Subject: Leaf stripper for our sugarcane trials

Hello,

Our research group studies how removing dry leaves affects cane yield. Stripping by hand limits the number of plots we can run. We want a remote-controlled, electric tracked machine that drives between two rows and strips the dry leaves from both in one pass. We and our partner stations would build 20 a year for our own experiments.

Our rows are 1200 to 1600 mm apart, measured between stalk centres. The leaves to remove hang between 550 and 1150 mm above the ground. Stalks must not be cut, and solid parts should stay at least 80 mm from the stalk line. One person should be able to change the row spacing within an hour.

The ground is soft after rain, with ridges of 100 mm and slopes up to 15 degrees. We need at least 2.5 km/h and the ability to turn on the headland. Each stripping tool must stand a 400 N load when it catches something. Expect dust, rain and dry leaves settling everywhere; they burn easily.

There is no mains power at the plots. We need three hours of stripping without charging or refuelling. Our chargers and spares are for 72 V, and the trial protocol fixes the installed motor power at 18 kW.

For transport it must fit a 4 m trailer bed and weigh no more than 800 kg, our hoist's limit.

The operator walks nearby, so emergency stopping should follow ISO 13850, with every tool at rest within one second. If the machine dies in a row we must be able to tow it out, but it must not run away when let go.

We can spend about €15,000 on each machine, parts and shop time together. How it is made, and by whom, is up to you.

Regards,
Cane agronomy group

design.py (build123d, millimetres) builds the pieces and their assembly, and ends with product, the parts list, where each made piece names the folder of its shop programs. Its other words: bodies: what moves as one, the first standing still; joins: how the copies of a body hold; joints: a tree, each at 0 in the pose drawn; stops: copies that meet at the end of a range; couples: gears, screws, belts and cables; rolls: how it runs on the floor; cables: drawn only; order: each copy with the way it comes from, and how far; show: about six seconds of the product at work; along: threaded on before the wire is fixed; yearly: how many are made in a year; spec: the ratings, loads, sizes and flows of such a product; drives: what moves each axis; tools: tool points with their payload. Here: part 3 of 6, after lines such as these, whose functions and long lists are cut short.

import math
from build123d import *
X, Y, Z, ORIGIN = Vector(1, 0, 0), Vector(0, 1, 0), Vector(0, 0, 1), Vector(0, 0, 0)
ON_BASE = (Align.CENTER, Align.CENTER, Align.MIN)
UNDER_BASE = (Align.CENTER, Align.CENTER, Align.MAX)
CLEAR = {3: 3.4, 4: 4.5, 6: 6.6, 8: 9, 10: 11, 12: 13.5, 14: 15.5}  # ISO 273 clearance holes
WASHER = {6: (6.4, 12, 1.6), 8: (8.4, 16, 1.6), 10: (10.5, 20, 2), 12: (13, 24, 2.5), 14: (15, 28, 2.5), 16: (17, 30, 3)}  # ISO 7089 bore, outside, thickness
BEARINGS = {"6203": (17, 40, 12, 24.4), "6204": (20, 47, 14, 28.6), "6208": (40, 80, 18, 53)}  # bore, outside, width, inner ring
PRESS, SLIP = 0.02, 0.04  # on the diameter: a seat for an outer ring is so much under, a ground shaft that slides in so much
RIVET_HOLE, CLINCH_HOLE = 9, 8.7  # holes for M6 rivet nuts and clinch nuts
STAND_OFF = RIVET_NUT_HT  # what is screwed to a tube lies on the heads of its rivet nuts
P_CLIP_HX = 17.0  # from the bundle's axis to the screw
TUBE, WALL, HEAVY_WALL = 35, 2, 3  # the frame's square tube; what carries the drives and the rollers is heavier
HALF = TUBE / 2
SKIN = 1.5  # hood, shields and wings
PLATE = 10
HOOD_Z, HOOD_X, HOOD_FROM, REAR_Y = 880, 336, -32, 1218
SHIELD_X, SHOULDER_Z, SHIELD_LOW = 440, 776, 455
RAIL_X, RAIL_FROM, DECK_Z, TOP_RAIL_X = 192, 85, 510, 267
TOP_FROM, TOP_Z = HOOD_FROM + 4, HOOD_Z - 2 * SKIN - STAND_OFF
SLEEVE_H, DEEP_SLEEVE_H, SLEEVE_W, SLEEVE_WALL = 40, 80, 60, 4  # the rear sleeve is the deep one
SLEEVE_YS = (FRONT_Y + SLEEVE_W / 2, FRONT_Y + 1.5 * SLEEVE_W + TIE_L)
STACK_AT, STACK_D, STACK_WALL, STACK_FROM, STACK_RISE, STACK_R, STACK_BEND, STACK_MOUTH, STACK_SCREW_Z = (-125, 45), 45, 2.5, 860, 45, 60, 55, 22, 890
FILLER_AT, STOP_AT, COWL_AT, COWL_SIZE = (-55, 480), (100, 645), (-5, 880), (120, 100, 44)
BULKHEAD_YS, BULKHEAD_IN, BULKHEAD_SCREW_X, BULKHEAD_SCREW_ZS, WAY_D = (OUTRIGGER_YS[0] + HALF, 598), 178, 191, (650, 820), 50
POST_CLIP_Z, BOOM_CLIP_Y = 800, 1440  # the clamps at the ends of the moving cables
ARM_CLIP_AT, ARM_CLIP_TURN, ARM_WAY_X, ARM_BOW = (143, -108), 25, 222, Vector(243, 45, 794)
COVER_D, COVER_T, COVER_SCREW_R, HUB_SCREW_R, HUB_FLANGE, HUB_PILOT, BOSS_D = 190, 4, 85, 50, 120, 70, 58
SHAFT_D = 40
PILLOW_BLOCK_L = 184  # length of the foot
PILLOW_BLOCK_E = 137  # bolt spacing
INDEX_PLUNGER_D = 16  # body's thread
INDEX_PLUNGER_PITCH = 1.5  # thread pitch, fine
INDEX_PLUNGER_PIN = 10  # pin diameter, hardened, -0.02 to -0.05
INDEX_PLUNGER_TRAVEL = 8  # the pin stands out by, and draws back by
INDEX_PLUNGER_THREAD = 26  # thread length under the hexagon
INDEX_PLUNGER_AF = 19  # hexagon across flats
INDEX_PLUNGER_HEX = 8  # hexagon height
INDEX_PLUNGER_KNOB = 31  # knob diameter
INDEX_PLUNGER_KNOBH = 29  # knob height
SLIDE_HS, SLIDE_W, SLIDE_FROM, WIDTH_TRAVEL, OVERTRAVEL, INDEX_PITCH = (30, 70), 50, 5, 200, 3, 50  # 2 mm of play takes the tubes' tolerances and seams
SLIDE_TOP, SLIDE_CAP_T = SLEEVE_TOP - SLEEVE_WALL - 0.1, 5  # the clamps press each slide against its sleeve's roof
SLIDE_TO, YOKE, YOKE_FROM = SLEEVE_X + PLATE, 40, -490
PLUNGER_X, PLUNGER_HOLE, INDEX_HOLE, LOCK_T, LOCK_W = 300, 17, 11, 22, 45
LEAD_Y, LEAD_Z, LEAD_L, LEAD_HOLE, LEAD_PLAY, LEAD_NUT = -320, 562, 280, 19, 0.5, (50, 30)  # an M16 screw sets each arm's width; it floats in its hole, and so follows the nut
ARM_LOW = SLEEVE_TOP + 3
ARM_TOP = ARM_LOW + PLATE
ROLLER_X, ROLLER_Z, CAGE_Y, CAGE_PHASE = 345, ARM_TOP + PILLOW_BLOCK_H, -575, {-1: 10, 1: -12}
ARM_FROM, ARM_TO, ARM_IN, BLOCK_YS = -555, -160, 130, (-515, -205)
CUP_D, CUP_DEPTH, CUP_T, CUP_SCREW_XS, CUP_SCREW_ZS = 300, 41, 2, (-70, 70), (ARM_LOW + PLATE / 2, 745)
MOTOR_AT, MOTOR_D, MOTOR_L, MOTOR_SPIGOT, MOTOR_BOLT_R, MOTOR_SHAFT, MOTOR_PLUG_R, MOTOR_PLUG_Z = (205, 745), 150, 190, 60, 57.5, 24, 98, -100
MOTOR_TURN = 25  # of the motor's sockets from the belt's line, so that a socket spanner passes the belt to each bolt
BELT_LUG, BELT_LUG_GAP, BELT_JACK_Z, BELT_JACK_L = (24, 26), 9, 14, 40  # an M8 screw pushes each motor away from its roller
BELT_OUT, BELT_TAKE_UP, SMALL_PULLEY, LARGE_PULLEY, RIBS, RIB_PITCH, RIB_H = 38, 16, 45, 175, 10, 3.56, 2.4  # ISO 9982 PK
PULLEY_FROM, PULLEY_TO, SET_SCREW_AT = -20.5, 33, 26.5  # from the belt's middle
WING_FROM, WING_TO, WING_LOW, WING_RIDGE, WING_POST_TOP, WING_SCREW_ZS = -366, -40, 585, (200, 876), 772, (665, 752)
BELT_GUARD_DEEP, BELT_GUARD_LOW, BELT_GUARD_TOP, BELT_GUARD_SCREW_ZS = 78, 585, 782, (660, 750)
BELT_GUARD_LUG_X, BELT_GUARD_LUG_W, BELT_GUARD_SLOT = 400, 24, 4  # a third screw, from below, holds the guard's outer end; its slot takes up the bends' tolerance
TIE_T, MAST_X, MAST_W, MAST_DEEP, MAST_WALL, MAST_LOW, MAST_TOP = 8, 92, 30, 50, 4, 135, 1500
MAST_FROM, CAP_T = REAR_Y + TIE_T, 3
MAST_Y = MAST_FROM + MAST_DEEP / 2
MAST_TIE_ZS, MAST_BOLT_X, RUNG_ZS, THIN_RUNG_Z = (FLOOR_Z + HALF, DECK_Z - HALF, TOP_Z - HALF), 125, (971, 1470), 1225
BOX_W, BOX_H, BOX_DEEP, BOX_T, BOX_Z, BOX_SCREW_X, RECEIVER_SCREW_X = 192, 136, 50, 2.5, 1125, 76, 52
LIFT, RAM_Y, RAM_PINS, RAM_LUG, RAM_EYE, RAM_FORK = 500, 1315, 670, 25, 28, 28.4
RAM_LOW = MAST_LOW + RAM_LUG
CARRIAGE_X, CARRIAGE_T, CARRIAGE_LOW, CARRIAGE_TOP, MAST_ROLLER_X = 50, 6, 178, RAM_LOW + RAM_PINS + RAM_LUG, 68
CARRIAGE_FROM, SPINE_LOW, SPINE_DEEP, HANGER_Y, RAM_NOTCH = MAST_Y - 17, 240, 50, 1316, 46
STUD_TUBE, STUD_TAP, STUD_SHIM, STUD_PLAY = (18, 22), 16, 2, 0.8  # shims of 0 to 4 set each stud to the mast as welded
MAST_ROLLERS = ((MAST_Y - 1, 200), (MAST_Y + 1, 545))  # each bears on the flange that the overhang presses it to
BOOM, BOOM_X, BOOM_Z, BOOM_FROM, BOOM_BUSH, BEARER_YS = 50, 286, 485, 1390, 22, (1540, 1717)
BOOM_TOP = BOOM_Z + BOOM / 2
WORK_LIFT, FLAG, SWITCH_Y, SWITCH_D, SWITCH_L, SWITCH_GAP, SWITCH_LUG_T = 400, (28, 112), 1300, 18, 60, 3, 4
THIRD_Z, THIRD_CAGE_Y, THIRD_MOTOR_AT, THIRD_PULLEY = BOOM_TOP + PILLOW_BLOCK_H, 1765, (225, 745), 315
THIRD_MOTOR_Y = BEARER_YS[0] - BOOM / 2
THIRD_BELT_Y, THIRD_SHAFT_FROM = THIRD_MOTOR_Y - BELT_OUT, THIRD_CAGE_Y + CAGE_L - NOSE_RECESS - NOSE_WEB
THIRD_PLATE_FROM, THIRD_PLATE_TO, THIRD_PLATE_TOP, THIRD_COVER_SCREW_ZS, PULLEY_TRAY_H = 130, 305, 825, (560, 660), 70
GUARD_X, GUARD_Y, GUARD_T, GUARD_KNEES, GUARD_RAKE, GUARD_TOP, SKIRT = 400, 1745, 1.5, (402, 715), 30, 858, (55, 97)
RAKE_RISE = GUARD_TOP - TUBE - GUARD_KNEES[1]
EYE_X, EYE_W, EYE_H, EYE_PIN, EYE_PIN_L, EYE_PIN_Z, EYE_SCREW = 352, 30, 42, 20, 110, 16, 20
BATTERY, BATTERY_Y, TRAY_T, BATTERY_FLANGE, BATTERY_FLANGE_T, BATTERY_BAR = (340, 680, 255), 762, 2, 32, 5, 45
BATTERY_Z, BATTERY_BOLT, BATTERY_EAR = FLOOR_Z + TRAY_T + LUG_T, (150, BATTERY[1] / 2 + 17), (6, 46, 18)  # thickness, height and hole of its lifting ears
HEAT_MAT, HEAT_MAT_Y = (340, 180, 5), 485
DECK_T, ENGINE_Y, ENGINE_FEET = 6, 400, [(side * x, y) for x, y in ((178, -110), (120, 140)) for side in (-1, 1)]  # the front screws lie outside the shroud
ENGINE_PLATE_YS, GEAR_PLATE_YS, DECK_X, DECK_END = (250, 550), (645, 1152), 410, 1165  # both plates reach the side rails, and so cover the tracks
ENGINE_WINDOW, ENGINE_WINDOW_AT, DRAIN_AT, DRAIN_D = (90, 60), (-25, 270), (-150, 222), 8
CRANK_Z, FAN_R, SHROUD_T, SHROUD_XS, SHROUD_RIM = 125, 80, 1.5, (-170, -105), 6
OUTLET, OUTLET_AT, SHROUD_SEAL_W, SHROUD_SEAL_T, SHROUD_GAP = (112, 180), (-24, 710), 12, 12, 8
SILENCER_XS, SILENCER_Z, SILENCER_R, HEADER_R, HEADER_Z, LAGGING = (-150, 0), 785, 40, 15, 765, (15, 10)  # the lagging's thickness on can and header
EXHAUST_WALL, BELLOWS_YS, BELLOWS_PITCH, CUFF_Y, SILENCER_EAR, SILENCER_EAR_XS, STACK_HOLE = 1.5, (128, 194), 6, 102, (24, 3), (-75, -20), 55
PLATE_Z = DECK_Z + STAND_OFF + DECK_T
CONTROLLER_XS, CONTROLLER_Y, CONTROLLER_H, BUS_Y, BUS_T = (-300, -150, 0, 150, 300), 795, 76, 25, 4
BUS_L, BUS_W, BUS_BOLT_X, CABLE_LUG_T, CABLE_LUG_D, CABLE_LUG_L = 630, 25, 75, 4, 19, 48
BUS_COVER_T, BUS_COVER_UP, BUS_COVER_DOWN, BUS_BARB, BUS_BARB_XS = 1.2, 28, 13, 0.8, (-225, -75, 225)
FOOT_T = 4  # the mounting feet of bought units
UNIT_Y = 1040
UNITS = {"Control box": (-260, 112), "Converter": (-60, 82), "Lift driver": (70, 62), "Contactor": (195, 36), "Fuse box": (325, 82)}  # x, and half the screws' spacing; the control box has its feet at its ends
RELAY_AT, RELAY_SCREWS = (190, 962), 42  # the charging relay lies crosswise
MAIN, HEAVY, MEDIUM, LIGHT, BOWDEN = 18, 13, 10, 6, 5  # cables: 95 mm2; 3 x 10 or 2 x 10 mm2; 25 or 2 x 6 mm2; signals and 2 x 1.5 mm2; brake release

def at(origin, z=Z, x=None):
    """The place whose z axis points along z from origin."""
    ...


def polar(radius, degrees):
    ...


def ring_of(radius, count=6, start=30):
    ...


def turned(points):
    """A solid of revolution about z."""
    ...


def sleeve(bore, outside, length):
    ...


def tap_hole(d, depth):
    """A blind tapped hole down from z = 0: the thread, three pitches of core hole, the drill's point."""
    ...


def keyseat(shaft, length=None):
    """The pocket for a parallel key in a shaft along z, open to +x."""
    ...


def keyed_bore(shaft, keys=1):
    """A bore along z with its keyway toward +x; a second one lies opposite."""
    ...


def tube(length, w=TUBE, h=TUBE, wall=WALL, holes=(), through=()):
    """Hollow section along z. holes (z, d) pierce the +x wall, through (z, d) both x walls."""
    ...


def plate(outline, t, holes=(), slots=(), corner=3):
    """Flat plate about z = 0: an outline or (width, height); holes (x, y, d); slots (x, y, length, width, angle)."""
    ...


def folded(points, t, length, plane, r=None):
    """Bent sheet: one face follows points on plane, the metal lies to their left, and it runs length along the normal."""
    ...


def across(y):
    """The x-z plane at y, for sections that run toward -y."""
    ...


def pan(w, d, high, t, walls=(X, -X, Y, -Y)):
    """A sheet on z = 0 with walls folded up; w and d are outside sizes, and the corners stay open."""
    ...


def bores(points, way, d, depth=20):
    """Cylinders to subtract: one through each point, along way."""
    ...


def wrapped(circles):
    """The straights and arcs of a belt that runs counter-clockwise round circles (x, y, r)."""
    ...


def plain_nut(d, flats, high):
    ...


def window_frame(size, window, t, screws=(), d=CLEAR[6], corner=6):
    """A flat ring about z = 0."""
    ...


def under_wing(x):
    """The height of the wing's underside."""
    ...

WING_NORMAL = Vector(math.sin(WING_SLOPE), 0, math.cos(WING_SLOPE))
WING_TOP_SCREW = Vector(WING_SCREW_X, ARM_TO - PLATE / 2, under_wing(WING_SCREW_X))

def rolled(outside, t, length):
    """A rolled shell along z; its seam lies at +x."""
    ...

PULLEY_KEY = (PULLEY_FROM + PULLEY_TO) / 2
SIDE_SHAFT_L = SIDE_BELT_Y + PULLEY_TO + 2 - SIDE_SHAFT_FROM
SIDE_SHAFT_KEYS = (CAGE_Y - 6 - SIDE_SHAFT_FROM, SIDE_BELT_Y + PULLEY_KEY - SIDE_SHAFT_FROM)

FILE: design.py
THIRD_SHAFT_L = THIRD_SHAFT_FROM - THIRD_BELT_Y + PULLEY_TO + 2
THIRD_SHAFT_KEYS = (THIRD_SHAFT_FROM - THIRD_CAGE_Y - 6, THIRD_SHAFT_FROM - THIRD_BELT_Y + PULLEY_KEY)


def shaft_profile(length):
    return [(0, 0), ((SHAFT_D - SLIP) / 2, 0, 0.4), ((SHAFT_D - SLIP) / 2, length, 0.4), (0, length)]


def roller_shaft(length, keys):
    with BuildPart() as shaft:
        add(turned(shaft_profile(length)))
        with Locations(*[(0, 0, z) for z in keys]):
            add(keyseat(SHAFT_D), mode=Mode.SUBTRACT)
        with Locations(at(ORIGIN, -Z)):
            add(tap_hole(12, 29), mode=Mode.SUBTRACT)
    return shaft.part


def make_side_shaft():
    return roller_shaft(SIDE_SHAFT_L, SIDE_SHAFT_KEYS)


def make_third_shaft():
    return roller_shaft(THIRD_SHAFT_L, THIRD_SHAFT_KEYS)


def rib_line(radius):
    """The ribbed face of belt and pulley, from -z to +z; radius is that of the pulley's tips."""
    return [(radius - RIB_H * (k % 2), (k - RIBS) * RIB_PITCH / 2) for k in range(2 * RIBS + 1)]


def pulley(d, shaft, hub):
    """Bought, bored and keyed; the belt's middle is z = 0."""
    ribs, flange = rib_line(d / 2), -PULLEY_FROM
    web = [(d / 2 - 10, flange), (d / 2 - 10, 4), (hub, 4)] if d > 100 else [(hub, flange)]
    with BuildPart() as part:
        add(turned([(0, PULLEY_FROM), (d / 2 + 2, PULLEY_FROM), (d / 2 + 2, ribs[0][1] - 0.5), (d / 2, ribs[0][1] - 0.5), *ribs, (d / 2, ribs[-1][1] + 0.5), (d / 2 + 2, ribs[-1][1] + 0.5), (d / 2 + 2, flange), *web, (hub, PULLEY_TO), (0, PULLEY_TO)]))
        add(keyed_bore(shaft), mode=Mode.SUBTRACT)
        add(bores([(0, shaft / 2 + 8, SET_SCREW_AT)], Y, 6), mode=Mode.SUBTRACT)
    return part.part


def make_motor_pulley():
    return pulley(SMALL_PULLEY, MOTOR_SHAFT, 22)


def make_roller_pulley():
    return pulley(LARGE_PULLEY, SHAFT_D, 32)


def make_third_pulley():
    return pulley(THIRD_PULLEY, SHAFT_D, 32)


SIDE_CENTRES = math.dist(MOTOR_AT, (ROLLER_X, ROLLER_Z))
THIRD_CENTRES = math.dist(THIRD_MOTOR_AT, (0, THIRD_Z))


def belt_path(centres, large):
    return wrapped([(0, 0, SMALL_PULLEY / 2), (centres, 0, large / 2)])


def make_belt(centres, large):
    """The motor's pulley is at the origin, the roller's on +x."""
    ribs = rib_line(SMALL_PULLEY / 2)
    with BuildPart() as belt:
        with BuildSketch(Plane(ORIGIN, x_dir=-X, z_dir=Y)):
            Polygon(*ribs, *[(SMALL_PULLEY / 2 + 2.5, z) for _, z in (ribs[-1], ribs[0])], align=None)
        sweep(path=belt_path(centres, large), is_frenet=False)
    return belt.part


MOTOR_PLUGS = ((-14, 26), (22, 11))  # phases and Hall sensors: offset and size


def make_roller_motor():
    """Bought. The flange lies on z = 0 and the body below; the sockets, at +x, face the flange."""
    r = MOTOR_D / 2
    fins = [p for z in range(-MOTOR_L + 30, -30, 14) for p in ((r, z), (r - 6, z), (r - 6, z + 7), (r, z + 7))]
    with BuildPart() as motor:
        add(turned([(0, -MOTOR_L), (r, -MOTOR_L, 10), *fins, (r, 0, 2), (MOTOR_SPIGOT / 2, 0), (MOTOR_SPIGOT / 2, 4, 0.5), (12.1, 4), (12.1, -50), (0, -50)]))
        with Locations((r + 12, 0, MOTOR_PLUG_Z - 15)):
            Box(54, 62, 50, align=UNDER_BASE)
        for y, d in MOTOR_PLUGS:
            add(sockets([(MOTOR_PLUG_R, y, MOTOR_PLUG_Z)], Z, d, 15))
        with Locations(*ring_of(MOTOR_BOLT_R, 4, 45)):
            Cylinder(4, 16, align=UNDER_BASE, mode=Mode.SUBTRACT)
    return motor.part


def make_roller_motor_shaft():
    with BuildPart() as shaft:
        add(turned([(0, -49.9), (MOTOR_SHAFT / 2, -49.9), (MOTOR_SHAFT / 2, BELT_OUT + PULLEY_TO, 1), (0, BELT_OUT + PULLEY_TO)]))
        with Locations((0, 0, BELT_OUT + PULLEY_KEY)):
            add(keyseat(MOTOR_SHAFT))
    return shaft.part


def bearing_to(centre, toward):
    return math.degrees(math.atan2(toward[1] - centre[1], toward[0] - centre[0]))


def upright(degrees):
    """A direction in the machine's x-z plane."""
    return X.rotate(Axis.Y, -degrees)


def motor_slots(centre, belt, plug):
    """Slots for the motor's spigot and bolts; belt and plug are the angles at which the belt and the sockets lie."""
    bolts = [(centre[0] + x, centre[1] + y, CLEAR[8] + BELT_TAKE_UP, CLEAR[8], belt) for x, y in ring_of(MOTOR_BOLT_R, 4, plug + 45)]
    return bolts + [(*centre, MOTOR_SPIGOT + 0.4 + BELT_TAKE_UP, MOTOR_SPIGOT + 0.4, belt)]


def make_belt_lug():
    wide, high = BELT_LUG
    return plate([(0, -wide / 2), (high, -wide / 2), (high, wide / 2), (0, wide / 2)], PLATE, holes=[(BELT_JACK_Z, 0, 8)], corner=0)


SIDE_BELT_ANGLE = bearing_to(MOTOR_AT, (ROLLER_X, ROLLER_Z))
SIDE_PLUG_ANGLE = SIDE_BELT_ANGLE + 180 + MOTOR_TURN

def make_side_motor_plate():
    """x and y are the machine's x and z. The wing lies on its sloping edge."""
    outline = [(ARM_IN, ARM_TOP), (302, ARM_TOP), (302, under_wing(302)), (210, under_wing(210)), (ARM_IN, 800)]
    with BuildPart() as part:
        add(plate(outline, PLATE, slots=motor_slots(MOTOR_AT, SIDE_BELT_ANGLE, SIDE_PLUG_ANGLE), corner=0))
        with Locations(at((WING_TOP_SCREW.X, WING_TOP_SCREW.Z, 0), (WING_NORMAL.X, WING_NORMAL.Z, 0), Z), *[at((ARM_IN, z, 0), -X) for z in BELT_GUARD_SCREW_ZS]):
            add(tap_hole(6, 12), mode=Mode.SUBTRACT)
    return part.part


BELT_GUARD_AT = Vector((ARM_IN + SHIELD_X) / 2 - 2 * SKIN, ARM_TO - PLATE + BELT_GUARD_DEEP, (BELT_GUARD_LOW + BELT_GUARD_TOP) / 2)
BELT_GUARD_W, BELT_GUARD_CORNER = 2 * (BELT_GUARD_AT.X - ARM_IN + SKIN), (418, 774)
BELT_GUARD_LUG_AT = Vector(BELT_GUARD_LUG_X, ARM_TO - PLATE / 2, BELT_GUARD_LOW + SKIN)
ARM_CLIP_WAY = Y.rotate(Axis.Z, -ARM_CLIP_TURN)
ARM_CLIP_SCREW = Vector(*ARM_CLIP_AT, BELT_GUARD_TOP) + ARM_CLIP_WAY.cross(Z) * P_CLIP_HX


def make_right_belt_guard():
    """Its back lies on z = 0. It closes the belt's room behind, inside, above and below; the wing closes the outside."""
    with BuildPart() as guard:
        add(pan(BELT_GUARD_W, BELT_GUARD_TOP - BELT_GUARD_LOW, BELT_GUARD_DEEP + 2, SKIN, (-X, -Y, Y)))
        with Locations((0, BELT_GUARD_CORNER[1] - BELT_GUARD_AT.Z, BELT_GUARD_DEEP - PLATE - 9)):  # the top ends at the motor's bolts
            Box(BELT_GUARD_W - 2 * SKIN - 1, 20, 30, align=(Align.CENTER, Align.MIN, Align.MIN), mode=Mode.SUBTRACT)
        with Locations((BELT_GUARD_CORNER[0] - BELT_GUARD_AT.X, BELT_GUARD_CORNER[1] - BELT_GUARD_AT.Z, 0)):  # room for the wing's slope
            Box(40, 20, 3 * BELT_GUARD_DEEP, align=(Align.MIN, Align.MIN, Align.CENTER), mode=Mode.SUBTRACT)
        add(bores([(-BELT_GUARD_W / 2, z - BELT_GUARD_AT.Z, BELT_GUARD_DEEP - PLATE / 2) for z in BELT_GUARD_SCREW_ZS], X, CLEAR[6]), mode=Mode.SUBTRACT)
        add(bores([(ARM_CLIP_SCREW - BELT_GUARD_AT).rotate(Axis.X, -90)], Y, CLINCH_HOLE), mode=Mode.SUBTRACT)
        with BuildSketch(Plane((BELT_GUARD_LUG_AT - BELT_GUARD_AT).rotate(Axis.X, -90), x_dir=X, z_dir=-Y)):
            SlotOverall(CLEAR[6] + BELT_GUARD_SLOT, CLEAR[6])
        extrude(amount=SKIN, mode=Mode.SUBTRACT)
    return guard.part


def make_left_belt_guard():
    with BuildPart() as guard:
        add(make_right_belt_guard())
        mirror(about=Plane.YZ, mode=Mode.REPLACE)
    return guard.part


def make_belt_guard_lug():
    """It hangs under the arm plate's rear edge; the belt guard's floor is screwed to its end at y = 0."""
    half, high = BELT_GUARD_LUG_W / 2, ARM_LOW - BELT_GUARD_LUG_AT.Z
    with BuildPart() as lug:
        add(plate([(-half, 0), (half, 0), (half, high), (-half, high)], PLATE, corner=0))
        with Locations(at(ORIGIN, -Y)):
            add(tap_hole(6, 12), mode=Mode.SUBTRACT)
    return lug.part


def make_belt_shield():
    """It closes the belt's room in front, beside and under the motor plate. x and y are the machine's x and z."""
    inner, outer, low, (corner_x, corner_z) = ARM_IN + 1, SHIELD_X - 2 * SKIN, BELT_GUARD_LOW + 2, BELT_GUARD_CORNER
    outline = [(inner, low), (outer, low), (outer, corner_z), (corner_x, BELT_GUARD_TOP), (292, BELT_GUARD_TOP), (292, ARM_TOP + 8), (inner, ARM_TOP + 8)]
    return plate(outline, SKIN, holes=[(ROLLER_X, ROLLER_Z, SHAFT_D + 6)], corner=0)


def make_arm_plate():
    edge, front_in = SHIELD_X - SKIN, ROLLER_X - PILLOW_BLOCK_L / 2 - 3
    outline = [(front_in, ARM_FROM), (edge, ARM_FROM), (edge, ARM_TO), (ARM_IN, ARM_TO), (ARM_IN, -385), (front_in, -430)]
    holes = [(ROLLER_X + side * PILLOW_BLOCK_E / 2, y, CLEAR[14]) for side in (-1, 1) for y in BLOCK_YS]
    with BuildPart() as arm:
        add(plate(outline, PLATE, holes, slots=[(318, -355, 200, 130, 90)]))
        with Locations(*[at((ROLLER_X + x, ARM_FROM, 0), -Y) for x in CUP_SCREW_XS]):
            add(tap_hole(6, 12), mode=Mode.SUBTRACT)
    return arm.part


def make_front_slide():
    return tube(SLIDE_TO - SLIDE_FROM, SLIDE_HS[0], SLIDE_W, SLEEVE_WALL)


def make_rear_slide():
    holes = [(PLUNGER_X - SLIDE_FROM - x, INDEX_HOLE) for x in range(0, WIDTH_TRAVEL + 1, INDEX_PITCH)]
    return tube(SLIDE_TO - SLIDE_CAP_T - SLIDE_FROM, SLIDE_HS[1], SLIDE_W, HEAVY_WALL, holes=holes)


def make_slide_cap():
    """It closes the deep slide, and joins it to the yoke."""
    return plate((SLIDE_W, SLIDE_HS[1]), SLIDE_CAP_T, corner=1.5 * HEAVY_WALL)


def make_arm_yoke():
    """It joins the slides' outer ends under the arm plate."""
    return tube(SLEEVE_YS[1] + SLEEVE_W / 2 - YOKE_FROM, YOKE, YOKE, HEAVY_WALL)


WIDTH_NUT_H = ARM_LOW - LEAD_Z + 16


def make_width_nut():
    """It hangs under the arm plate, and is the arm's stop both ways. The thread's axis is x."""
    with BuildPart() as nut:
        with Locations((0, 0, ARM_LOW - LEAD_Z)):
            Box(*LEAD_NUT, WIDTH_NUT_H, align=UNDER_BASE)
        add(bores([ORIGIN], X, 16, 2 * LEAD_NUT[0]), mode=Mode.SUBTRACT)
    return nut.part


def make_wing_post():
    return tube(WING_POST_TOP - ARM_TOP, holes=[(z - ARM_TOP, RIVET_HOLE) for z in WING_SCREW_ZS])


def make_cup_post():
    high = CUP_SCREW_ZS[1] - ARM_TOP
    return plate([(-12, 0), (12, 0), (12, high + 12), (-12, high + 12)], PLATE, holes=[(0, high, 6)], corner=0)


def make_cup_floor():
    with BuildPart() as floor:
        add(sleeve(BOSS_D + 4, CUP_D, CUP_T))
        add(bores([(x, z - ROLLER_Z) for x in CUP_SCREW_XS for z in CUP_SCREW_ZS], Z, CLEAR[6]), mode=Mode.SUBTRACT)
    return floor.part


def make_cup_rim():
    return rolled(CUP_D, CUP_T, CUP_DEPTH - CUP_T)


def make_index_plunger_body():
    with BuildPart() as body:
        Cylinder(INDEX_PLUNGER_D / 2, INDEX_PLUNGER_THREAD, align=(Align.CENTER, Align.CENTER, Align.MAX))
        chamfer(body.edges().group_by(Axis.Z)[0], 0.6 * INDEX_PLUNGER_PITCH)
        with BuildSketch():
            RegularPolygon(INDEX_PLUNGER_AF / 2, 6, major_radius=False)
        extrude(amount=INDEX_PLUNGER_HEX)
        Cylinder(INDEX_PLUNGER_PIN / 2 + 0.03, 4 * INDEX_PLUNGER_THREAD, mode=Mode.SUBTRACT)
    return body.part


def make_index_plunger_plunger():
    low, r = INDEX_PLUNGER_HEX + 0.3, INDEX_PLUNGER_KNOB / 2  # the knob's underside
    with BuildPart() as plunger:
        with Locations((0, 0, -INDEX_PLUNGER_THREAD - INDEX_PLUNGER_TRAVEL)):
            Cylinder(INDEX_PLUNGER_PIN / 2, INDEX_PLUNGER_THREAD + INDEX_PLUNGER_TRAVEL + low + 1, align=(Align.CENTER, Align.CENTER, Align.MIN))
        chamfer(plunger.edges().group_by(Axis.Z)[0], 0.08 * INDEX_PLUNGER_PIN)
        with BuildSketch(Plane.XZ):
            with BuildLine():
                neck = Spline((0.62 * r, low), (0.94 * r, low + 0.55 * INDEX_PLUNGER_KNOBH), tangents=((-0.1, 1), (1, 0.9)))
                rim = ThreePointArc(neck @ 1, (r, low + 0.65 * INDEX_PLUNGER_KNOBH), (0.93 * r, low + 0.76 * INDEX_PLUNGER_KNOBH))
                crown = Spline(rim @ 1, (0, low + INDEX_PLUNGER_KNOBH), tangents=((-0.6, 0.5), (-1, 0)))
                Polyline(crown @ 1, (0, low), neck @ 0)
            make_face()
        revolve(axis=Axis.Z)
    return plunger.part


# ================================================================ Mast and head
def make_mast_upright():
    """A channel along z, its back on y = 0 and its flanges toward +y."""
    with BuildPart() as upright:
        with BuildSketch():
            Rectangle(MAST_DEEP, MAST_W, align=(Align.CENTER, Align.MIN))
            with Locations((0, MAST_WALL)):
                Rectangle(MAST_DEEP - 2 * MAST_WALL, MAST_W, align=(Align.CENTER, Align.MIN), mode=Mode.SUBTRACT)
        extrude(amount=MAST_TOP - MAST_LOW)
    return upright.part


def make_mast_tie():
    return plate((2 * MAST_BOLT_X + 50, TUBE), TIE_T, holes=[(side * MAST_BOLT_X, 0, CLEAR[10]) for side in (-1, 1)])


def make_mast_rung():
    return plate((2 * MAST_X - 12, TUBE), TIE_T)


def make_thin_rung():
    return plate((2 * MAST_X - 12, 12), TIE_T)


BOX_SCREWS = [(x * BOX_SCREW_X, z * 45) for x in (-1, 1) for z in (-1, 1)]
RECEIVER_SCREWS = [(side * RECEIVER_SCREW_X, 0) for side in (-1, 1)]


def make_box_plate():
    return plate((2 * MAST_X - 12, 116), TIE_T, holes=[(x, z, 6) for x, z in BOX_SCREWS + RECEIVER_SCREWS])


def make_mast_foot():
    return plate([(-MAST_X - 6, MAST_FROM - 6), (MAST_X + 6, MAST_FROM - 6), (MAST_X + 6, MAST_FROM + MAST_DEEP + 6), (40, RAM_Y + 30), (-40, RAM_Y + 30), (-MAST_X - 6, MAST_FROM + MAST_DEEP + 6)], PLATE)


def make_mast_cap():
    """Screwed to the top rung once the carriage is in; it carries the aerial."""
    with BuildPart() as cap:
        add(folded([(MAST_FROM + MAST_DEEP, MAST_TOP + CAP_T), (REAR_Y - CAP_T, MAST_TOP + CAP_T), (REAR_Y - CAP_T, RUNG_ZS[1] - HALF)], CAP_T, 2 * MAST_X, Plane.YZ.offset(-MAST_X)))
        add(bores([(side * 40, REAR_Y, RUNG_ZS[1]) for side in (-1, 1)], Y, CLEAR[6]), mode=Mode.SUBTRACT)
        add(bores([(0, MAST_Y, MAST_TOP)], Z, CLINCH_HOLE), mode=Mode.SUBTRACT)
    return cap.part


def make_top_rung():
    return plate((2 * MAST_X - 12, TUBE), TIE_T, holes=[(side * 40, 0, 6) for side in (-1, 1)])


BOX_LID_SCREWS = [(side * BOX_W / 2, y, BOX_DEEP - 10) for side in (-1, 1) for y in (-35, 15)]
BOX_GROMMETS = (((-BOX_W / 2, 22, 21), -X), ((30, -BOX_H / 2, 21), -Y))


def make_mast_box():
    with BuildPart() as box:
        add(pan(BOX_W, BOX_H, BOX_DEEP, BOX_T))
        add(bores(BOX_SCREWS + RECEIVER_SCREWS, Z, CLEAR[6]), mode=Mode.SUBTRACT)
        add(bores(BOX_LID_SCREWS, X, CLINCH_HOLE), mode=Mode.SUBTRACT)
        for place, way in BOX_GROMMETS:
            add(bores([place], way, 14), mode=Mode.SUBTRACT)
    return box.part


BOX_LID_Z = BOX_DEEP + 2 * SKIN


def make_mast_box_lid():
    with BuildPart() as lid:
        add(pan(BOX_W + 2 * SKIN, BOX_H + 2 * SKIN + 1, 20, SKIN))
        add(bores([(x, y, BOX_LID_Z - z) for x, y, z in BOX_LID_SCREWS], X, CLEAR[6]), mode=Mode.SUBTRACT)
    return lid.part


def make_ram_lug():
    return plate([(-22, 0), (22, 0), (22, RAM_LUG + 8), (11, RAM_LUG + 19), (-11, RAM_LUG + 19), (-22, RAM_LUG + 8)], TIE_T, holes=[(0, RAM_LUG, 12.5)], corner=0)


def make_lift_ram():
    """Bought. The lower pin lies along x through the origin; the motor stands at +y."""
    with BuildPart() as ram:
        with BuildSketch(Plane.YZ):
            Circle(14)
            Rectangle(RAM_EYE, 24, align=(Align.CENTER, Align.MIN))
            Circle(6.1, mode=Mode.SUBTRACT)
        extrude(amount=RAM_EYE / 2, both=True)
        with BuildSketch(Plane.XY.offset(24)):
            with Locations((0, 23)):
                SlotOverall(98, 52, rotation=90)
        extrude(amount=45)
        with Locations((0, 0, 60)):
            Cylinder(19, RAM_PINS - 95, align=ON_BASE)
        with Locations((0, 46, 60)):
            Cylinder(23, 110, align=ON_BASE)
        with Locations((0, 0, 80)):
            Cylinder(12.55, RAM_PINS, align=ON_BASE, mode=Mode.SUBTRACT)
    return ram.part


def make_lift_rod():
    with BuildPart() as rod:
        with Locations((0, 0, 80)):
            Cylinder(12.5, RAM_PINS - 100, align=ON_BASE)
        with Locations((0, 0, RAM_PINS - 24)):
            Cylinder(RAM_EYE / 2, 38, align=ON_BASE)
        add(bores([Z * RAM_PINS], X, 12.2, 40), mode=Mode.SUBTRACT)
    return rod.part


def make_carriage_plate():
    """x and y are the machine's y and z. Above the upper roller it is only a strap, by which the ram lifts."""
    back, upper, strap = BOOM_FROM - BOOM, MAST_ROLLERS[1][1], 28
    outline = [(CARRIAGE_FROM, CARRIAGE_LOW), (HANGER_Y, CARRIAGE_LOW), (HANGER_Y, CARRIAGE_LOW + FLAG[1]), (back, BOOM_TOP - BOOM - 15), (back, BOOM_TOP), (BOOM_FROM - 5, BOOM_TOP), (BOOM_FROM - 5, BOOM_TOP + 15),
               (RAM_Y + strap, upper + 45), (RAM_Y + strap, CARRIAGE_TOP), (RAM_Y - strap, CARRIAGE_TOP), (RAM_Y - strap, upper + 85), (CARRIAGE_FROM, upper + 25)]
    return plate(outline, CARRIAGE_T, holes=[(y, z, 10.2) for y, z in MAST_ROLLERS] + [(RAM_Y, RAM_LOW + RAM_PINS, 30)], corner=0)


def make_carriage_spine():
    return tube(BOOM_TOP - CARRIAGE_T - SPINE_LOW, 2 * CARRIAGE_X, SPINE_DEEP)


def make_carriage_shelf():
    """It closes the spine and reaches to the boom cross, round the ram. x and y are the machine's."""
    back = BOOM_FROM - BOOM
    with BuildPart() as shelf:
        add(plate([(-CARRIAGE_X, CARRIAGE_FROM), (CARRIAGE_X, CARRIAGE_FROM), (CARRIAGE_X, back), (-CARRIAGE_X, back)], CARRIAGE_T,
                  slots=[(0, RAM_Y + RAM_NOTCH / 2, 2 * RAM_NOTCH, RAM_NOTCH, 90)], corner=0))
    return shelf.part


def make_switch_flag():
    return plate(FLAG, CARRIAGE_T)


def make_switch_lug():
    """On the back of the left upright; the origin is on the switch's axis."""
    front = MAST_FROM + 15 - SWITCH_Y
    return plate([(front, -18), (18, -18), (18, 18), (front, 18)], SWITCH_LUG_T, holes=[(0, 0, SWITCH_D + 0.5)])


def make_mast_switch():
    """Bought. It senses at z = 0, and its lead leaves at the far end."""
    return turned([(0, 0), (SWITCH_D / 2, 0, 0.6), (SWITCH_D / 2, SWITCH_L - 10), (7, SWITCH_L - 10), (7, SWITCH_L, 2), (0, SWITCH_L)])


def make_switch_nut():
    return plain_nut(SWITCH_D, 24, 4)


def make_crosshead():
    return plate((2 * (CARRIAGE_X + CARRIAGE_T) + 4, 56), PLATE)


STUD_FROM, STUD_HEAD = CARRIAGE_X + CARRIAGE_T + STUD_SHIM, MAST_ROLLER_X + BEARINGS["6203"][2]
STUD_END = MAST_X - MAST_WALL - STUD_PLAY  # the bronze head guides the carriage sideways
ROLLER_STUD = [(0, STUD_FROM + 0.5), (8.495, STUD_FROM + 0.5, 0.5), (8.495, STUD_HEAD), (11.5, STUD_HEAD), (11.5, STUD_END, 1), (0, STUD_END)]


def make_roller_stud():
    with BuildPart() as stud:
        add(turned(ROLLER_STUD))
        with Locations(at(Z * (STUD_FROM + 0.5), -Z)):
            add(tap_hole(10, STUD_TAP), mode=Mode.SUBTRACT)
    return stud.part


def make_stud_spacer():
    return sleeve(*STUD_TUBE, MAST_ROLLER_X - STUD_FROM)


def make_stud_shim():
    return sleeve(WASHER[10][0], STUD_TUBE[1], STUD_SHIM)


def make_boom_cross():
    return tube(2 * BOOM_X + BOOM, BOOM, BOOM, HEAVY_WALL)


BOOM_L, BOOM_IN = BEARER_YS[1] - BOOM / 2 - BOOM_FROM, BOOM_X - BOOM / 2


def make_left_boom():
    return tube(BOOM_L, BOOM, BOOM, HEAVY_WALL)


def make_right_boom():
    return tube(BOOM_L, BOOM, BOOM, HEAVY_WALL, holes=[(BOOM_CLIP_Y - BOOM_FROM, RIVET_HOLE)])


def bearer(half):
    return tube(2 * half, BOOM, BOOM, HEAVY_WALL, through=[(half + side * PILLOW_BLOCK_E / 2, BOOM_BUSH) for side in (-1, 1)])


def make_front_bearer():
    return bearer(BOOM_IN)


def make_rear_bearer():
    """It also ties the guard's posts to the booms."""
    return bearer(GUARD_X - TUBE)


def make_boom_bush():
    """Welded through a bearer, it bears the pull of a pillow block's bolt."""
    return sleeve(BOOM_BUSH - 2 * HEAVY_WALL, BOOM_BUSH, BOOM)


THIRD_BELT_ANGLE = bearing_to(THIRD_MOTOR_AT, (0, THIRD_Z))
THIRD_PLUG_ANGLE = THIRD_BELT_ANGLE + 180 - MOTOR_TURN
THIRD_PLATE_EDGE = [(THIRD_PLATE_FROM, THIRD_PLATE_TOP), (THIRD_PLATE_FROM, 660), (205, 590), (205, BOOM_TOP)]


def make_third_motor_plate():
    """x and y are the machine's x and z. The motor's shaft comes in through the gap in the top."""
    low = BOOM_TOP - BOOM + 5
    outline = [*THIRD_PLATE_EDGE[:-1], (THIRD_PLATE_EDGE[-1][0], low), (BOOM_IN, low), (BOOM_IN, BOOM_TOP), (THIRD_PLATE_TO, BOOM_TOP), (THIRD_PLATE_TO, THIRD_PLATE_TOP)]
    with BuildPart() as part:
        add(plate(outline, PLATE, slots=motor_slots(THIRD_MOTOR_AT, THIRD_BELT_ANGLE, THIRD_PLUG_ANGLE), corner=0))
        with Locations(Pos(THIRD_MOTOR_AT) * Rot(0, 0, THIRD_PLUG_ANGLE)):
            Box(MOTOR_SHAFT + 8, MOTOR_D, 2 * PLATE, align=(Align.CENTER, Align.MIN, Align.CENTER), mode=Mode.SUBTRACT)
        with Locations(*[at((THIRD_PLATE_TO, z, 0), X) for z in THIRD_COVER_SCREW_ZS]):
            add(tap_hole(6, 12), mode=Mode.SUBTRACT)
    return part.part


SCREEN_Y, SCREEN_NUT_Y = THIRD_MOTOR_Y - PLATE, THIRD_MOTOR_Y + 5


def make_belt_screen():
    """The back of the third belt's room, beside the motor plate; its flange stands on the front bearer."""
    with BuildPart() as screen:
        add(folded([(-BOOM_IN, SCREEN_NUT_Y + 14), (-BOOM_IN, SCREEN_Y), (THIRD_PLATE_TO, SCREEN_Y)], SKIN, THIRD_PLATE_TOP - BOOM_TOP, Plane.XY.offset(BOOM_TOP)))
        with BuildSketch(across(SCREEN_Y)):
            Polygon(*THIRD_PLATE_EDGE, (GUARD_X, BOOM_TOP), (GUARD_X, THIRD_PLATE_TOP), align=None)
            with Locations((0, THIRD_Z)):
                Circle(SHAFT_D / 2 + 5)
        extrude(amount=2 * SKIN, both=True, mode=Mode.SUBTRACT)
        add(bores([(-BOOM_IN, SCREEN_NUT_Y, z) for z in THIRD_COVER_SCREW_ZS], X, CLINCH_HOLE), mode=Mode.SUBTRACT)
    return screen.part


BELT_COVER_AT = Vector((THIRD_PLATE_TO - BOOM_IN) / 2, BOOM_FROM + 2, (BOOM_TOP + THIRD_PLATE_TOP) / 2 + 2)
BELT_COVER_SCREWS = [Vector(x, y, z) for x, y in ((-BOOM_IN - SKIN, SCREEN_NUT_Y), (THIRD_PLATE_TO + SKIN, SCREEN_Y + PLATE / 2)) for z in THIRD_COVER_SCREW_ZS]


def make_belt_cover():
    """Its front lies on z = 0 and its top toward -y. It comes down over both pulleys."""
    with BuildPart() as cover:
        add(pan(THIRD_PLATE_TO + BOOM_IN + 2 * SKIN, THIRD_PLATE_TOP - BOOM_TOP + 2, SCREEN_NUT_Y + 10 - BELT_COVER_AT.Y, SKIN, (X, -X, -Y)))
        add(bores([(p - BELT_COVER_AT).rotate(Axis.X, 90) for p in BELT_COVER_SCREWS], X, CLEAR[6]), mode=Mode.SUBTRACT)
    return cover.part


def make_pulley_cover():
    """A tray under the large pulley; it drains at its corners."""
    return pan(2 * BOOM_IN + 16, THIRD_MOTOR_Y - BOOM_FROM + 16, PULLEY_TRAY_H, SKIN)


def make_guard():
    low, high = GUARD_KNEES
    rise = RAKE_RISE - 6
    profile = [(GUARD_Y + rise * math.tan(math.radians(GUARD_RAKE)), high + rise - KNEE_DROP), (GUARD_Y, high - KNEE_DROP), (GUARD_Y, low), (GUARD_Y + SKIRT[0], low - SKIRT[1])]
    with BuildPart() as guard:
        add(folded(profile, GUARD_T, 2 * GUARD_X, Plane.YZ.offset(-GUARD_X)))
        add(bores([(0, GUARD_Y, THIRD_Z)], Y, BOSS_D + 4), mode=Mode.SUBTRACT)  # for the roller's hub
    return guard.part


KNEE_DROP = HALF * math.tan(math.radians(GUARD_RAKE / 2))
RAKER_L = RAKE_RISE / math.cos(math.radians(GUARD_RAKE))
GUARD_POST_L = GUARD_KNEES[1] - GUARD_KNEES[0] - 3


def mitred(length, start, end):
    """Frame tube whose ends slope by these angles: each rises toward +x."""
    with BuildPart() as part:
        with Locations((0, 0, -TUBE)):
            add(tube(length + 2 * TUBE))
        split(bisect_by=Plane(ORIGIN, z_dir=Z.rotate(Axis.Y, -start)), keep=Keep.TOP)
        split(bisect_by=Plane(Z * length, z_dir=Z.rotate(Axis.Y, -end)), keep=Keep.BOTTOM)
    return part.part


def make_guard_post():
    return mitred(GUARD_POST_L, 0, -GUARD_RAKE / 2)


def make_guard_raker():
    return mitred(RAKER_L, GUARD_RAKE / 2, GUARD_RAKE)


def make_guard_bar():
    return tube(2 * GUARD_X)


def make_lifting_eye():
    """A block on the guard's top bar; a screw from above locks its cross pin. Slings choked under the pins hoist the head alone, 80 kg, into the mast.

    The whole machine is slung by its four lashing loops.
    """
    with BuildPart() as eye:
        Box(EYE_W, EYE_W, EYE_H, align=ON_BASE)
        add(bores([Z * EYE_PIN_Z], X, EYE_PIN + 0.5, 40), mode=Mode.SUBTRACT)
        add(bores([Z * EYE_H], Z, 10, 2 * (EYE_H - EYE_PIN_Z)), mode=Mode.SUBTRACT)
    return eye.part


LIFTING_PIN = [(0, -EYE_PIN_L / 2), (EYE_PIN / 2, -EYE_PIN_L / 2, 1), (EYE_PIN / 2, EYE_PIN_L / 2, 1), (0, EYE_PIN_L / 2)]


def make_lifting_pin():
    return turned(LIFTING_PIN)


# ================================================================ Supply and controls
def block(size, corner, z=0):
    """A housing with round upright edges, standing at height z."""
    with BuildPart() as part:
        with BuildSketch(Plane.XY.offset(z)):
            RectangleRounded(size[0], size[1], corner)
        extrude(amount=size[2])
    return part.part


def sockets(points, way, d, length=12):
    """Plug sockets and glands: each ends at its point and faces way."""
    return [at(Vector(p) - Vector(way) * (length + 2), way) * Solid.make_cylinder(d / 2, length + 2) for p in points]


def footed(size, screws):
    """A housing on a foot with a screw hole at each end."""
    with BuildPart() as part:
        add(block((size[0], 2 * screws + 18, FOOT_T), 5))
        add(block(size, 6))
        add(bores([(0, side * screws) for side in (-1, 1)], Z, CLEAR[6]), mode=Mode.SUBTRACT)
    return part.part


BATTERY_POLES = {name: (x, -BATTERY[1] / 2 - 12, z) for name, x, z in (("plus", 50, 200), ("minus", -50, 200), ("bus", 0, 150))}


BATTERY_BOLTS = [(x * BATTERY_BOLT[0], y * BATTERY_BOLT[1]) for x in (-1, 1) for y in (-1, 1)]


def make_battery():
    with BuildPart() as battery:
        add(block(BATTERY, 8))
        add(block((BATTERY[0], BATTERY[1] + 2 * BATTERY_FLANGE, BATTERY_FLANGE_T), 8))
        add(bores(BATTERY_BOLTS, Z, CLEAR[10]), mode=Mode.SUBTRACT)
        add(sockets([BATTERY_POLES[name] for name in ("plus", "minus")], -Y, 30))
        add(sockets([BATTERY_POLES["bus"]], -Y, 18))
        with BuildSketch(Plane.YZ):  # an ear at each end for the hoist's shackles
            with Locations((0, BATTERY[2] - BATTERY_EAR[1] / 2)):
                RectangleRounded(BATTERY[1] + 2 * BATTERY_FLANGE, BATTERY_EAR[1], 10)
                with GridLocations(BATTERY[1] + BATTERY_FLANGE - 2, 1, 2, 1):
                    Circle(BATTERY_EAR[2] / 2, mode=Mode.SUBTRACT)
        extrude(amount=BATTERY_EAR[0] / 2, both=True)
    return battery.part


def make_heat_mat():
    return block(HEAT_MAT, 5)


def deck(front, back, rail_ys, holes):
    """A floor plate; x and y are the machine's."""
    return plate([(-DECK_X, front), (DECK_X, front), (DECK_X, back), (-DECK_X, back)], DECK_T, holes + [(side * RAIL_X, y, CLEAR[6]) for side in (-1, 1) for y in rail_ys], corner=8)


def make_engine_plate():
    """The battery's cables come up through the window, and spilt oil drains by it, ahead of the battery."""
    with BuildPart() as part:
        add(deck(BULKHEAD_YS[0] + 4, BULKHEAD_YS[1] - 3, ENGINE_PLATE_YS, [(x, ENGINE_Y + y, 6) for x, y in ENGINE_FEET] + [(*DRAIN_AT, DRAIN_D + 4)]))
        with BuildSketch():
            with Locations(ENGINE_WINDOW_AT):
                RectangleRounded(*ENGINE_WINDOW, 15)
        extrude(amount=DECK_T, both=True, mode=Mode.SUBTRACT)
    return part.part


CYLINDER_AT, CYLINDER_WAY, CYLINDER_L = Vector(-30, -60, 130), Vector(0, -0.8, 0.6), 120
ENGINE_PLUGS = ((180, 62, 165), (180, 62, 135))  # output and control
ENGINE_AT = Vector(0, ENGINE_Y, PLATE_Z)


EXHAUST_PORT = ENGINE_AT + CYLINDER_AT + CYLINDER_WAY * CYLINDER_L + X.cross(CYLINDER_WAY) * -20
FIN, FINS_FROM = 100, 48
SHROUD_MOUTH = BULKHEAD_YS[0] + SKIN + SHROUD_GAP - ENGINE_Y


def crankcase(play=0):
    """With the alternator on its right."""
    with BuildPart() as case:
        with Locations((-30, 0)):
            add(block((150 + 2 * play, 190 + 2 * play, 170 + 2 * play), 30 + play, 20 - play))
        add(bores([(100, 0, CRANK_Z)], X, 190 + 2 * play, 130 + 2 * play))
    return case.part


def make_range_extender():
    """Bought as a set with tank, shroud and header: engine with its alternator, rectifier and starter, on rubber-mounted feet. Filler, plug and air filter face the door."""
    with BuildPart() as unit:
        with Locations((-120, 0), (120, 0)):
            add(block((40, 310, FOOT_T), 6))
        with Locations(*[(x - math.copysign(28, x), y) for x, y in ENGINE_FEET[:2]]):
            add(block((80, 30, FOOT_T), 6))
        add(bores(ENGINE_FEET, Z, CLEAR[6]), mode=Mode.SUBTRACT)
        add(block((260, 120, 30), 10, FOOT_T - 1))
        add(crankcase())
        with Locations(at((SHROUD_XS[1], 0, CRANK_Z), -X)):  # flywheel and fan
            add(turned([(0, -1), (15, -1), (15, 5), (FAN_R, 5), (FAN_R, 25), (0, 25)]))
            with Locations(Z * 25):
                with PolarLocations(FAN_R - 13, 12):
                    Box(24, 3, 34, align=ON_BASE)
        with Locations(at(CYLINDER_AT, CYLINDER_WAY)):  # finned cylinder
            Cylinder(36, CYLINDER_L, align=ON_BASE)
            with Locations(*[(0, 0, z) for z in range(FINS_FROM, CYLINDER_L, 12)]):
                Box(FIN, FIN, 4)
        with Locations((178, 0, 150)):  # rectifier and engine control
            Box(34, 100, 70)
        add(sockets(ENGINE_PLUGS[:1], Y, 20) + sockets(ENGINE_PLUGS[1:], Y, 12))
    return unit.part


def shroud_room(inset):
    """The scroll round the fan with its throat to the cylinder, so far inside the shroud's outer skin."""
    (outer, inner), throat = SHROUD_XS, OUTLET_AT[0] - OUTLET[0] / 2
    with BuildPart() as room:
        with BuildSketch(Plane.YZ.offset(outer + inset)):
            add(Face(wrapped([(0, CRANK_Z, FAN_R + 10 - inset), (-150, 218, 30 - inset), (-150, 140, 30 - inset)])))
        extrude(amount=throat - outer - 2 * inset)
        with Locations((inner - inset, -60 - inset, CRANK_Z)):  # its back lies on the crankcase
            Box(50, 200, 300, align=(Align.MIN, Align.MIN, Align.CENTER), mode=Mode.SUBTRACT)
    return room.part


def make_engine_shroud():
    """Bought with the engine. The scroll opens only onto the cylinder's fins; beyond them a box gathers the hot air, and its mouth faces the bulkhead."""
    mouth, deep = Plane((OUTLET_AT[0], SHROUD_MOUTH, OUTLET_AT[1] - PLATE_Z), x_dir=X, z_dir=Y), -58 - SHROUD_MOUTH
    with BuildPart() as shroud:
        add(shroud_room(0))
        for margin, length in ((SHROUD_SEAL_W + 2, SHROUD_RIM), (SHROUD_T, deep)):
            with BuildSketch(mouth):
                RectangleRounded(OUTLET[0] + 2 * margin, OUTLET[1] + 2 * margin, 10 + margin)
            extrude(amount=length)
        add(shroud_room(SHROUD_T), mode=Mode.SUBTRACT)
        with BuildSketch(mouth):
            RectangleRounded(*OUTLET, 10)
        extrude(amount=deep - SHROUD_T, mode=Mode.SUBTRACT)
        with Locations(at(CYLINDER_AT + CYLINDER_WAY * (FINS_FROM - 12), CYLINDER_WAY)):  # the way through the fins
            Box(FIN + 8, FIN + 2, CYLINDER_L - FINS_FROM + 4, align=ON_BASE, mode=Mode.SUBTRACT)
        add(crankcase(0.1), mode=Mode.SUBTRACT)
        add(bores([(SHROUD_XS[1], 0, CRANK_Z)], X, 34, 6), mode=Mode.SUBTRACT)
        with BuildSketch(Plane.YZ.offset(SHROUD_XS[0])):  # the intake's grille
            with Locations((0, CRANK_Z)):
                for r in range(70, 20, -10):
                    Circle(r)
                    Circle(r - 8, mode=Mode.SUBTRACT)
                with PolarLocations(0, 2, angular_range=180):
                    Rectangle(2 * FAN_R, 5, mode=Mode.SUBTRACT)
        extrude(amount=SHROUD_T, mode=Mode.SUBTRACT)
    return shroud.part


def make_shroud_seal():
    return window_frame([size + 2 * SHROUD_SEAL_W for size in OUTLET], OUTLET, SHROUD_SEAL_T, corner=10 + SHROUD_SEAL_W)

HEADER_KNEE = EXHAUST_PORT + CYLINDER_WAY * ((HEADER_Z - EXHAUST_PORT.Z) / CYLINDER_WAY.Z)
HEADER_AXIS = at((EXHAUST_PORT.X, 0, HEADER_Z), Y)  # its z is the machine's y
STUB_TO = BELLOWS_YS[0] - 6


def make_exhaust_header():
    """It comes bolted to the engine. Beyond the bellows, a cuff with a band clamp grips the silencer's stub."""
    r, t, (near, far) = HEADER_R, EXHAUST_WALL, BELLOWS_YS
    folds = [(r + 4 * out, y + k * BELLOWS_PITCH / 2) for y in range(near, far, BELLOWS_PITCH) for k, out in ((0, 0), (1, 1))] + [(r, far)]
    cuff = [(r + 0.1, STUB_TO + 2), (r + 0.1, CUFF_Y), (r + 2, CUFF_Y), (r + 2, CUFF_Y + 3), (r + 3, CUFF_Y + 3), (r + 3, CUFF_Y + 15), (r + 2, CUFF_Y + 15), (r + 2, STUB_TO + 3)]
    with BuildPart() as header:
        with BuildLine() as path:
            FilletPolyline(EXHAUST_PORT, HEADER_KNEE, (EXHAUST_PORT.X, far, HEADER_Z), radius=2 * r)
        with BuildSketch(Plane(EXHAUST_PORT, z_dir=CYLINDER_WAY)):
            Circle(r)
            Circle(r - t, mode=Mode.SUBTRACT)
        sweep(path=path.wire())
        with Locations(HEADER_AXIS):
            add(turned(cuff + folds + [(radius - t, y) for radius, y in folds[::-1]]))
            with Locations((0, -r - 6, CUFF_Y + 9)):  # the clamp's screw
                Box(26, 9, 10)
    return header.part


def make_header_sleeve():
    """Woven lagging over the bellows. Its wide end covers the cuff, and is folded back to reach the clamp."""
    bore, outside, wide, (near, far) = HEADER_R + 4, HEADER_R + LAGGING[1], HEADER_R + 18, BELLOWS_YS
    with BuildPart() as lagging:
        with Locations(HEADER_AXIS):
            add(turned([(bore, CUFF_Y), (wide, CUFF_Y), (wide, near), (outside, near), (outside, far + 6), (bore, far + 6)]))
            with Locations((0, -HEADER_R - 6, CUFF_Y + 9)):  # room for the clamp's screw
                Box(27, 10, 11, mode=Mode.SUBTRACT)
    return lagging.part


def silencer_can(grown=0):
    """Where it lies in the machine."""
    return at((SILENCER_XS[0] - grown, STACK_AT[1], SILENCER_Z), X) * Solid.make_cylinder(SILENCER_R + grown, SILENCER_XS[1] - SILENCER_XS[0] + 2 * grown)


STACK_NECK = STACK_D / 2 + 1
SILENCER_SCREWS = [Vector(x, TOP_FROM + TUBE + STAND_OFF, TOP_Z - HALF) for x in SILENCER_EAR_XS]


def silencer_fittings(play=0):
    """Stub, neck and ears, which come out through the jacket."""
    wide, t = SILENCER_EAR
    with BuildPart() as fittings:
        with Locations(HEADER_AXIS * Pos(0, 0, STACK_AT[1])):
            Cylinder(HEADER_R + play, STUB_TO - STACK_AT[1], align=ON_BASE)
        with Locations((*STACK_AT, SILENCER_Z)):
            Cylinder(STACK_NECK + play, STACK_FROM - SILENCER_Z, align=ON_BASE)
        with Locations(*[screw + Vector(0, t / 2, wide / 2) for screw in SILENCER_SCREWS]):
            Box(wide + 2 * play, t + 2 * play, TOP_Z - HALF + wide / 2 - SILENCER_Z, align=UNDER_BASE)
    return fittings.part


def make_silencer():
    spigot, bore = STACK_D / 2 - STACK_WALL - 0.1, HEADER_R - EXHAUST_WALL
    with BuildPart() as unit:
        add(silencer_can())
        add(silencer_fittings())
        with Locations(STACK_AT):
            add(turned([(0, STACK_FROM), (spigot, STACK_FROM), (spigot, STACK_SCREW_Z + 12, 1), (0, STACK_SCREW_Z + 12)]))
        add(silencer_can(-EXHAUST_WALL), mode=Mode.SUBTRACT)
        with Locations(HEADER_AXIS * Pos(0, 0, STACK_AT[1]), (*STACK_AT, SILENCER_Z)):
            Cylinder(bore, 150, align=ON_BASE, mode=Mode.SUBTRACT)
        add(bores([STACK_SCREW_AT + STACK_SCREW_WAY * 16], STACK_SCREW_WAY, 6, 12), mode=Mode.SUBTRACT)
        add(bores(SILENCER_SCREWS, Y, CLEAR[6]), mode=Mode.SUBTRACT)
    return unit.part


def make_silencer_jacket():
    """Mineral wool in a stainless skin, which stays under 120 C. It is round, so that leaves slide off. Collars cover the neck up to the hood, and the stub up to the header's cuff."""
    with BuildPart() as jacket:
        add(silencer_can(LAGGING[0]))
        with Locations(HEADER_AXIS * Pos(0, 0, STACK_AT[1])):
            Cylinder(HEADER_R + LAGGING[1], CUFF_Y - 0.5 - STACK_AT[1], align=ON_BASE)
        with Locations((*STACK_AT, SILENCER_Z)):
            Cylinder(STACK_NECK + LAGGING[1], HOOD_Z - SKIN - 0.5 - SILENCER_Z, align=ON_BASE)
            Cylinder(STACK_NECK + 0.2, 110, align=ON_BASE, mode=Mode.SUBTRACT)
        add(silencer_can(0.1), mode=Mode.SUBTRACT)
        add(silencer_fittings(0.1), mode=Mode.SUBTRACT)
    return jacket.part


STACK_WAY = Vector(polar(1, 215))
STACK_SCREW_WAY = STACK_WAY.cross(Z)
STACK_SCREW_AT = Vector(*STACK_AT, STACK_SCREW_Z)


FILLER_NECK, WELL_R, WELL_DEEP = 22, 45, 27
WELL_DRAIN = Vector(-WELL_R - 12, 0, 8 - WELL_DEEP)


def make_filler_well():
    """A rubber cup on the tank's neck. Its lip presses under the hood, at z = 0, and a hose leads what is spilt to the ground."""
    floor = 3 - WELL_DEEP
    with BuildPart() as well:
        add(turned([(FILLER_NECK, -WELL_DEEP), (WELL_R, -WELL_DEEP, 2), (WELL_R, -3), (WELL_R + 2, 0.4), (WELL_R - 1, 0.4), (WELL_R - 3, -3), (WELL_R - 3, floor),
                    (FILLER_NECK + 3, floor), (FILLER_NECK + 3, floor + 8), (FILLER_NECK, floor + 8)]))
        add(sockets([WELL_DRAIN], -X, DRAIN_D + 3))
        add(bores([WELL_DRAIN], X, DRAIN_D, 36), mode=Mode.SUBTRACT)
    return well.part


def make_fuel_tank():
    filler = (FILLER_AT[0], FILLER_AT[1] - ENGINE_Y)
    with BuildPart() as tank:
        with Locations((-10, 45)):
            add(block((300, 200, 95), 35, 235))
        chamfer(tank.edges().group_by(Axis.Z)[-1], 15)
        with Locations((-30, 45)):
            add(block((40, 40, 46), 5, 190))
        with Locations(filler):
            add(turned([(0, 320), (FILLER_NECK, 320), (FILLER_NECK, HOOD_Z - PLATE_Z), (29, HOOD_Z - PLATE_Z), (29, HOOD_Z - PLATE_Z + 11, 3), (0, HOOD_Z - PLATE_Z + 11)]))
    return tank.part


CONTROLLER_SCREWS = 88
PLATE_SCREWS = [(x, CONTROLLER_Y + side * CONTROLLER_SCREWS) for x in CONTROLLER_XS for side in (-1, 1)]
PLATE_SCREWS += [(x + side * half, UNIT_Y) if name == "Control box" else (x, UNIT_Y + side * half) for name, (x, half) in UNITS.items() for side in (-1, 1)]
PLATE_SCREWS += [(RELAY_AT[0] + side * RELAY_SCREWS, RELAY_AT[1]) for side in (-1, 1)]


def make_equipment_plate():
    return deck(BULKHEAD_YS[1] + 6, DECK_END, GEAR_PLATE_YS, [(x, y, 6) for x, y in PLATE_SCREWS])


CONTROLLER_PLUGS = {"phases": (-35, -88, 36), "hall": (35, -88, 36), "in": (-35, 88, 36), "out": (35, 88, 36)}


def make_controller():
    with BuildPart() as unit:
        add(footed((126, 152, 60), CONTROLLER_SCREWS))
        with Locations(*[(side * 63, 0, z) for side in (-1, 1) for z in range(14, 55, 10)]):  # cooling ribs
            Box(12, 130, 5, mode=Mode.SUBTRACT)
        with Locations((0, -BUS_Y), (0, BUS_Y)):
            Cylinder(9, CONTROLLER_H, align=ON_BASE)
            with Locations(Z * CONTROLLER_H):
                Cylinder(3, 12, align=UNDER_BASE, mode=Mode.SUBTRACT)
        for name, place in CONTROLLER_PLUGS.items():
            add(sockets([place], Y * math.copysign(1, place[1]), 26 if name == "phases" else 13))
    return unit.part


def make_busbar():
    return plate((BUS_L, BUS_W), BUS_T, holes=[(x, 0, CLEAR[6]) for x in CONTROLLER_XS] + [(BUS_BOLT_X, 0, CLEAR[10])])


def make_busbar_cover():
    """Bought. The bar's underside lies on z = 0; ribs stand on the bar, and the skirts' barbs catch under it."""
    t, inside, long = BUS_COVER_T, BUS_W / 2 + 0.1, BUS_L / 2 + 1
    with BuildPart() as cover:
        with Locations(Z * -BUS_COVER_DOWN):
            Box(2 * (long + t), 2 * (inside + t), BUS_COVER_DOWN + BUS_COVER_UP + t, align=ON_BASE)
            Box(2 * long, 2 * inside, BUS_COVER_DOWN + BUS_COVER_UP, align=ON_BASE, mode=Mode.SUBTRACT)
        for x in BUS_BARB_XS:
            with BuildSketch(Plane.YZ.offset(x)):
                for side in (-1, 1):
                    Polygon(*[(side * y, z) for y, z in ((inside, -6), (inside, 0), (inside - BUS_BARB, 0), (inside - BUS_BARB, -2))][::side], align=None)
            extrude(amount=15, both=True)
            with Locations((x, 0, BUS_T)):
                Box(t, 2 * inside, BUS_COVER_UP - BUS_T, align=ON_BASE)
        with Locations((BUS_BOLT_X, inside, BUS_T + CABLE_LUG_D + 1)):
            Box(28, 8, 40, align=UNDER_BASE, mode=Mode.SUBTRACT)
        add(bores([(-long, 0, BUS_T + MEDIUM / 2 + 1)], X, MEDIUM + 1, 8), mode=Mode.SUBTRACT)  # for a lead from the end screw
    return cover.part


def make_cable_lug():
    """Bought. The palm lies on z = 0, and the cable leaves along +x."""
    with BuildPart() as lug:
        with BuildSketch():
            with Locations((7, 0)):
                SlotOverall(38, 24)
            Circle(WASHER[10][0] / 2, mode=Mode.SUBTRACT)
        extrude(amount=CABLE_LUG_T)
        with Locations(at((CABLE_LUG_L, 0, CABLE_LUG_D / 2 + 0.1), -X)):
            Cylinder(CABLE_LUG_D / 2, 30, align=ON_BASE)
            Cylinder(6.75, 22, align=ON_BASE, mode=Mode.SUBTRACT)
    return lug.part


CONVERTER_PLUGS = {"fan": (-25, -82, 30), "in": (25, -82, 30), "logic": (-25, 82, 30), "lift": (25, 82, 30)}
DRIVER_PLUGS = {"supply": (-25, 62, 22), "motor": (25, 62, 22), "bus": (-25, -62, 22)}


def make_converter():
    with BuildPart() as unit:
        add(footed((96, 140, 55), UNITS["Converter"][1]))
        with Locations(Z * 55):
            with GridLocations(11, 1, 7, 1):
                Box(5, 150, 16, mode=Mode.SUBTRACT)
        for place in CONVERTER_PLUGS.values():
            add(sockets([place], Y * math.copysign(1, place[1]), 14))
    return unit.part


def make_lift_driver():
    with BuildPart() as unit:
        add(footed((84, 100, 40), UNITS["Lift driver"][1]))
        for place in DRIVER_PLUGS.values():
            add(sockets([place], Y * math.copysign(1, place[1]), 14))
    return unit.part


CONTACTOR_PLUGS = {"in": (14, 0, 78), "out": (-14, 0, 78), "coil": (-38, 0, 30)}
FUSE_STUDS = {"in": (42, 0, 64), "out": (42, 48, 64)}
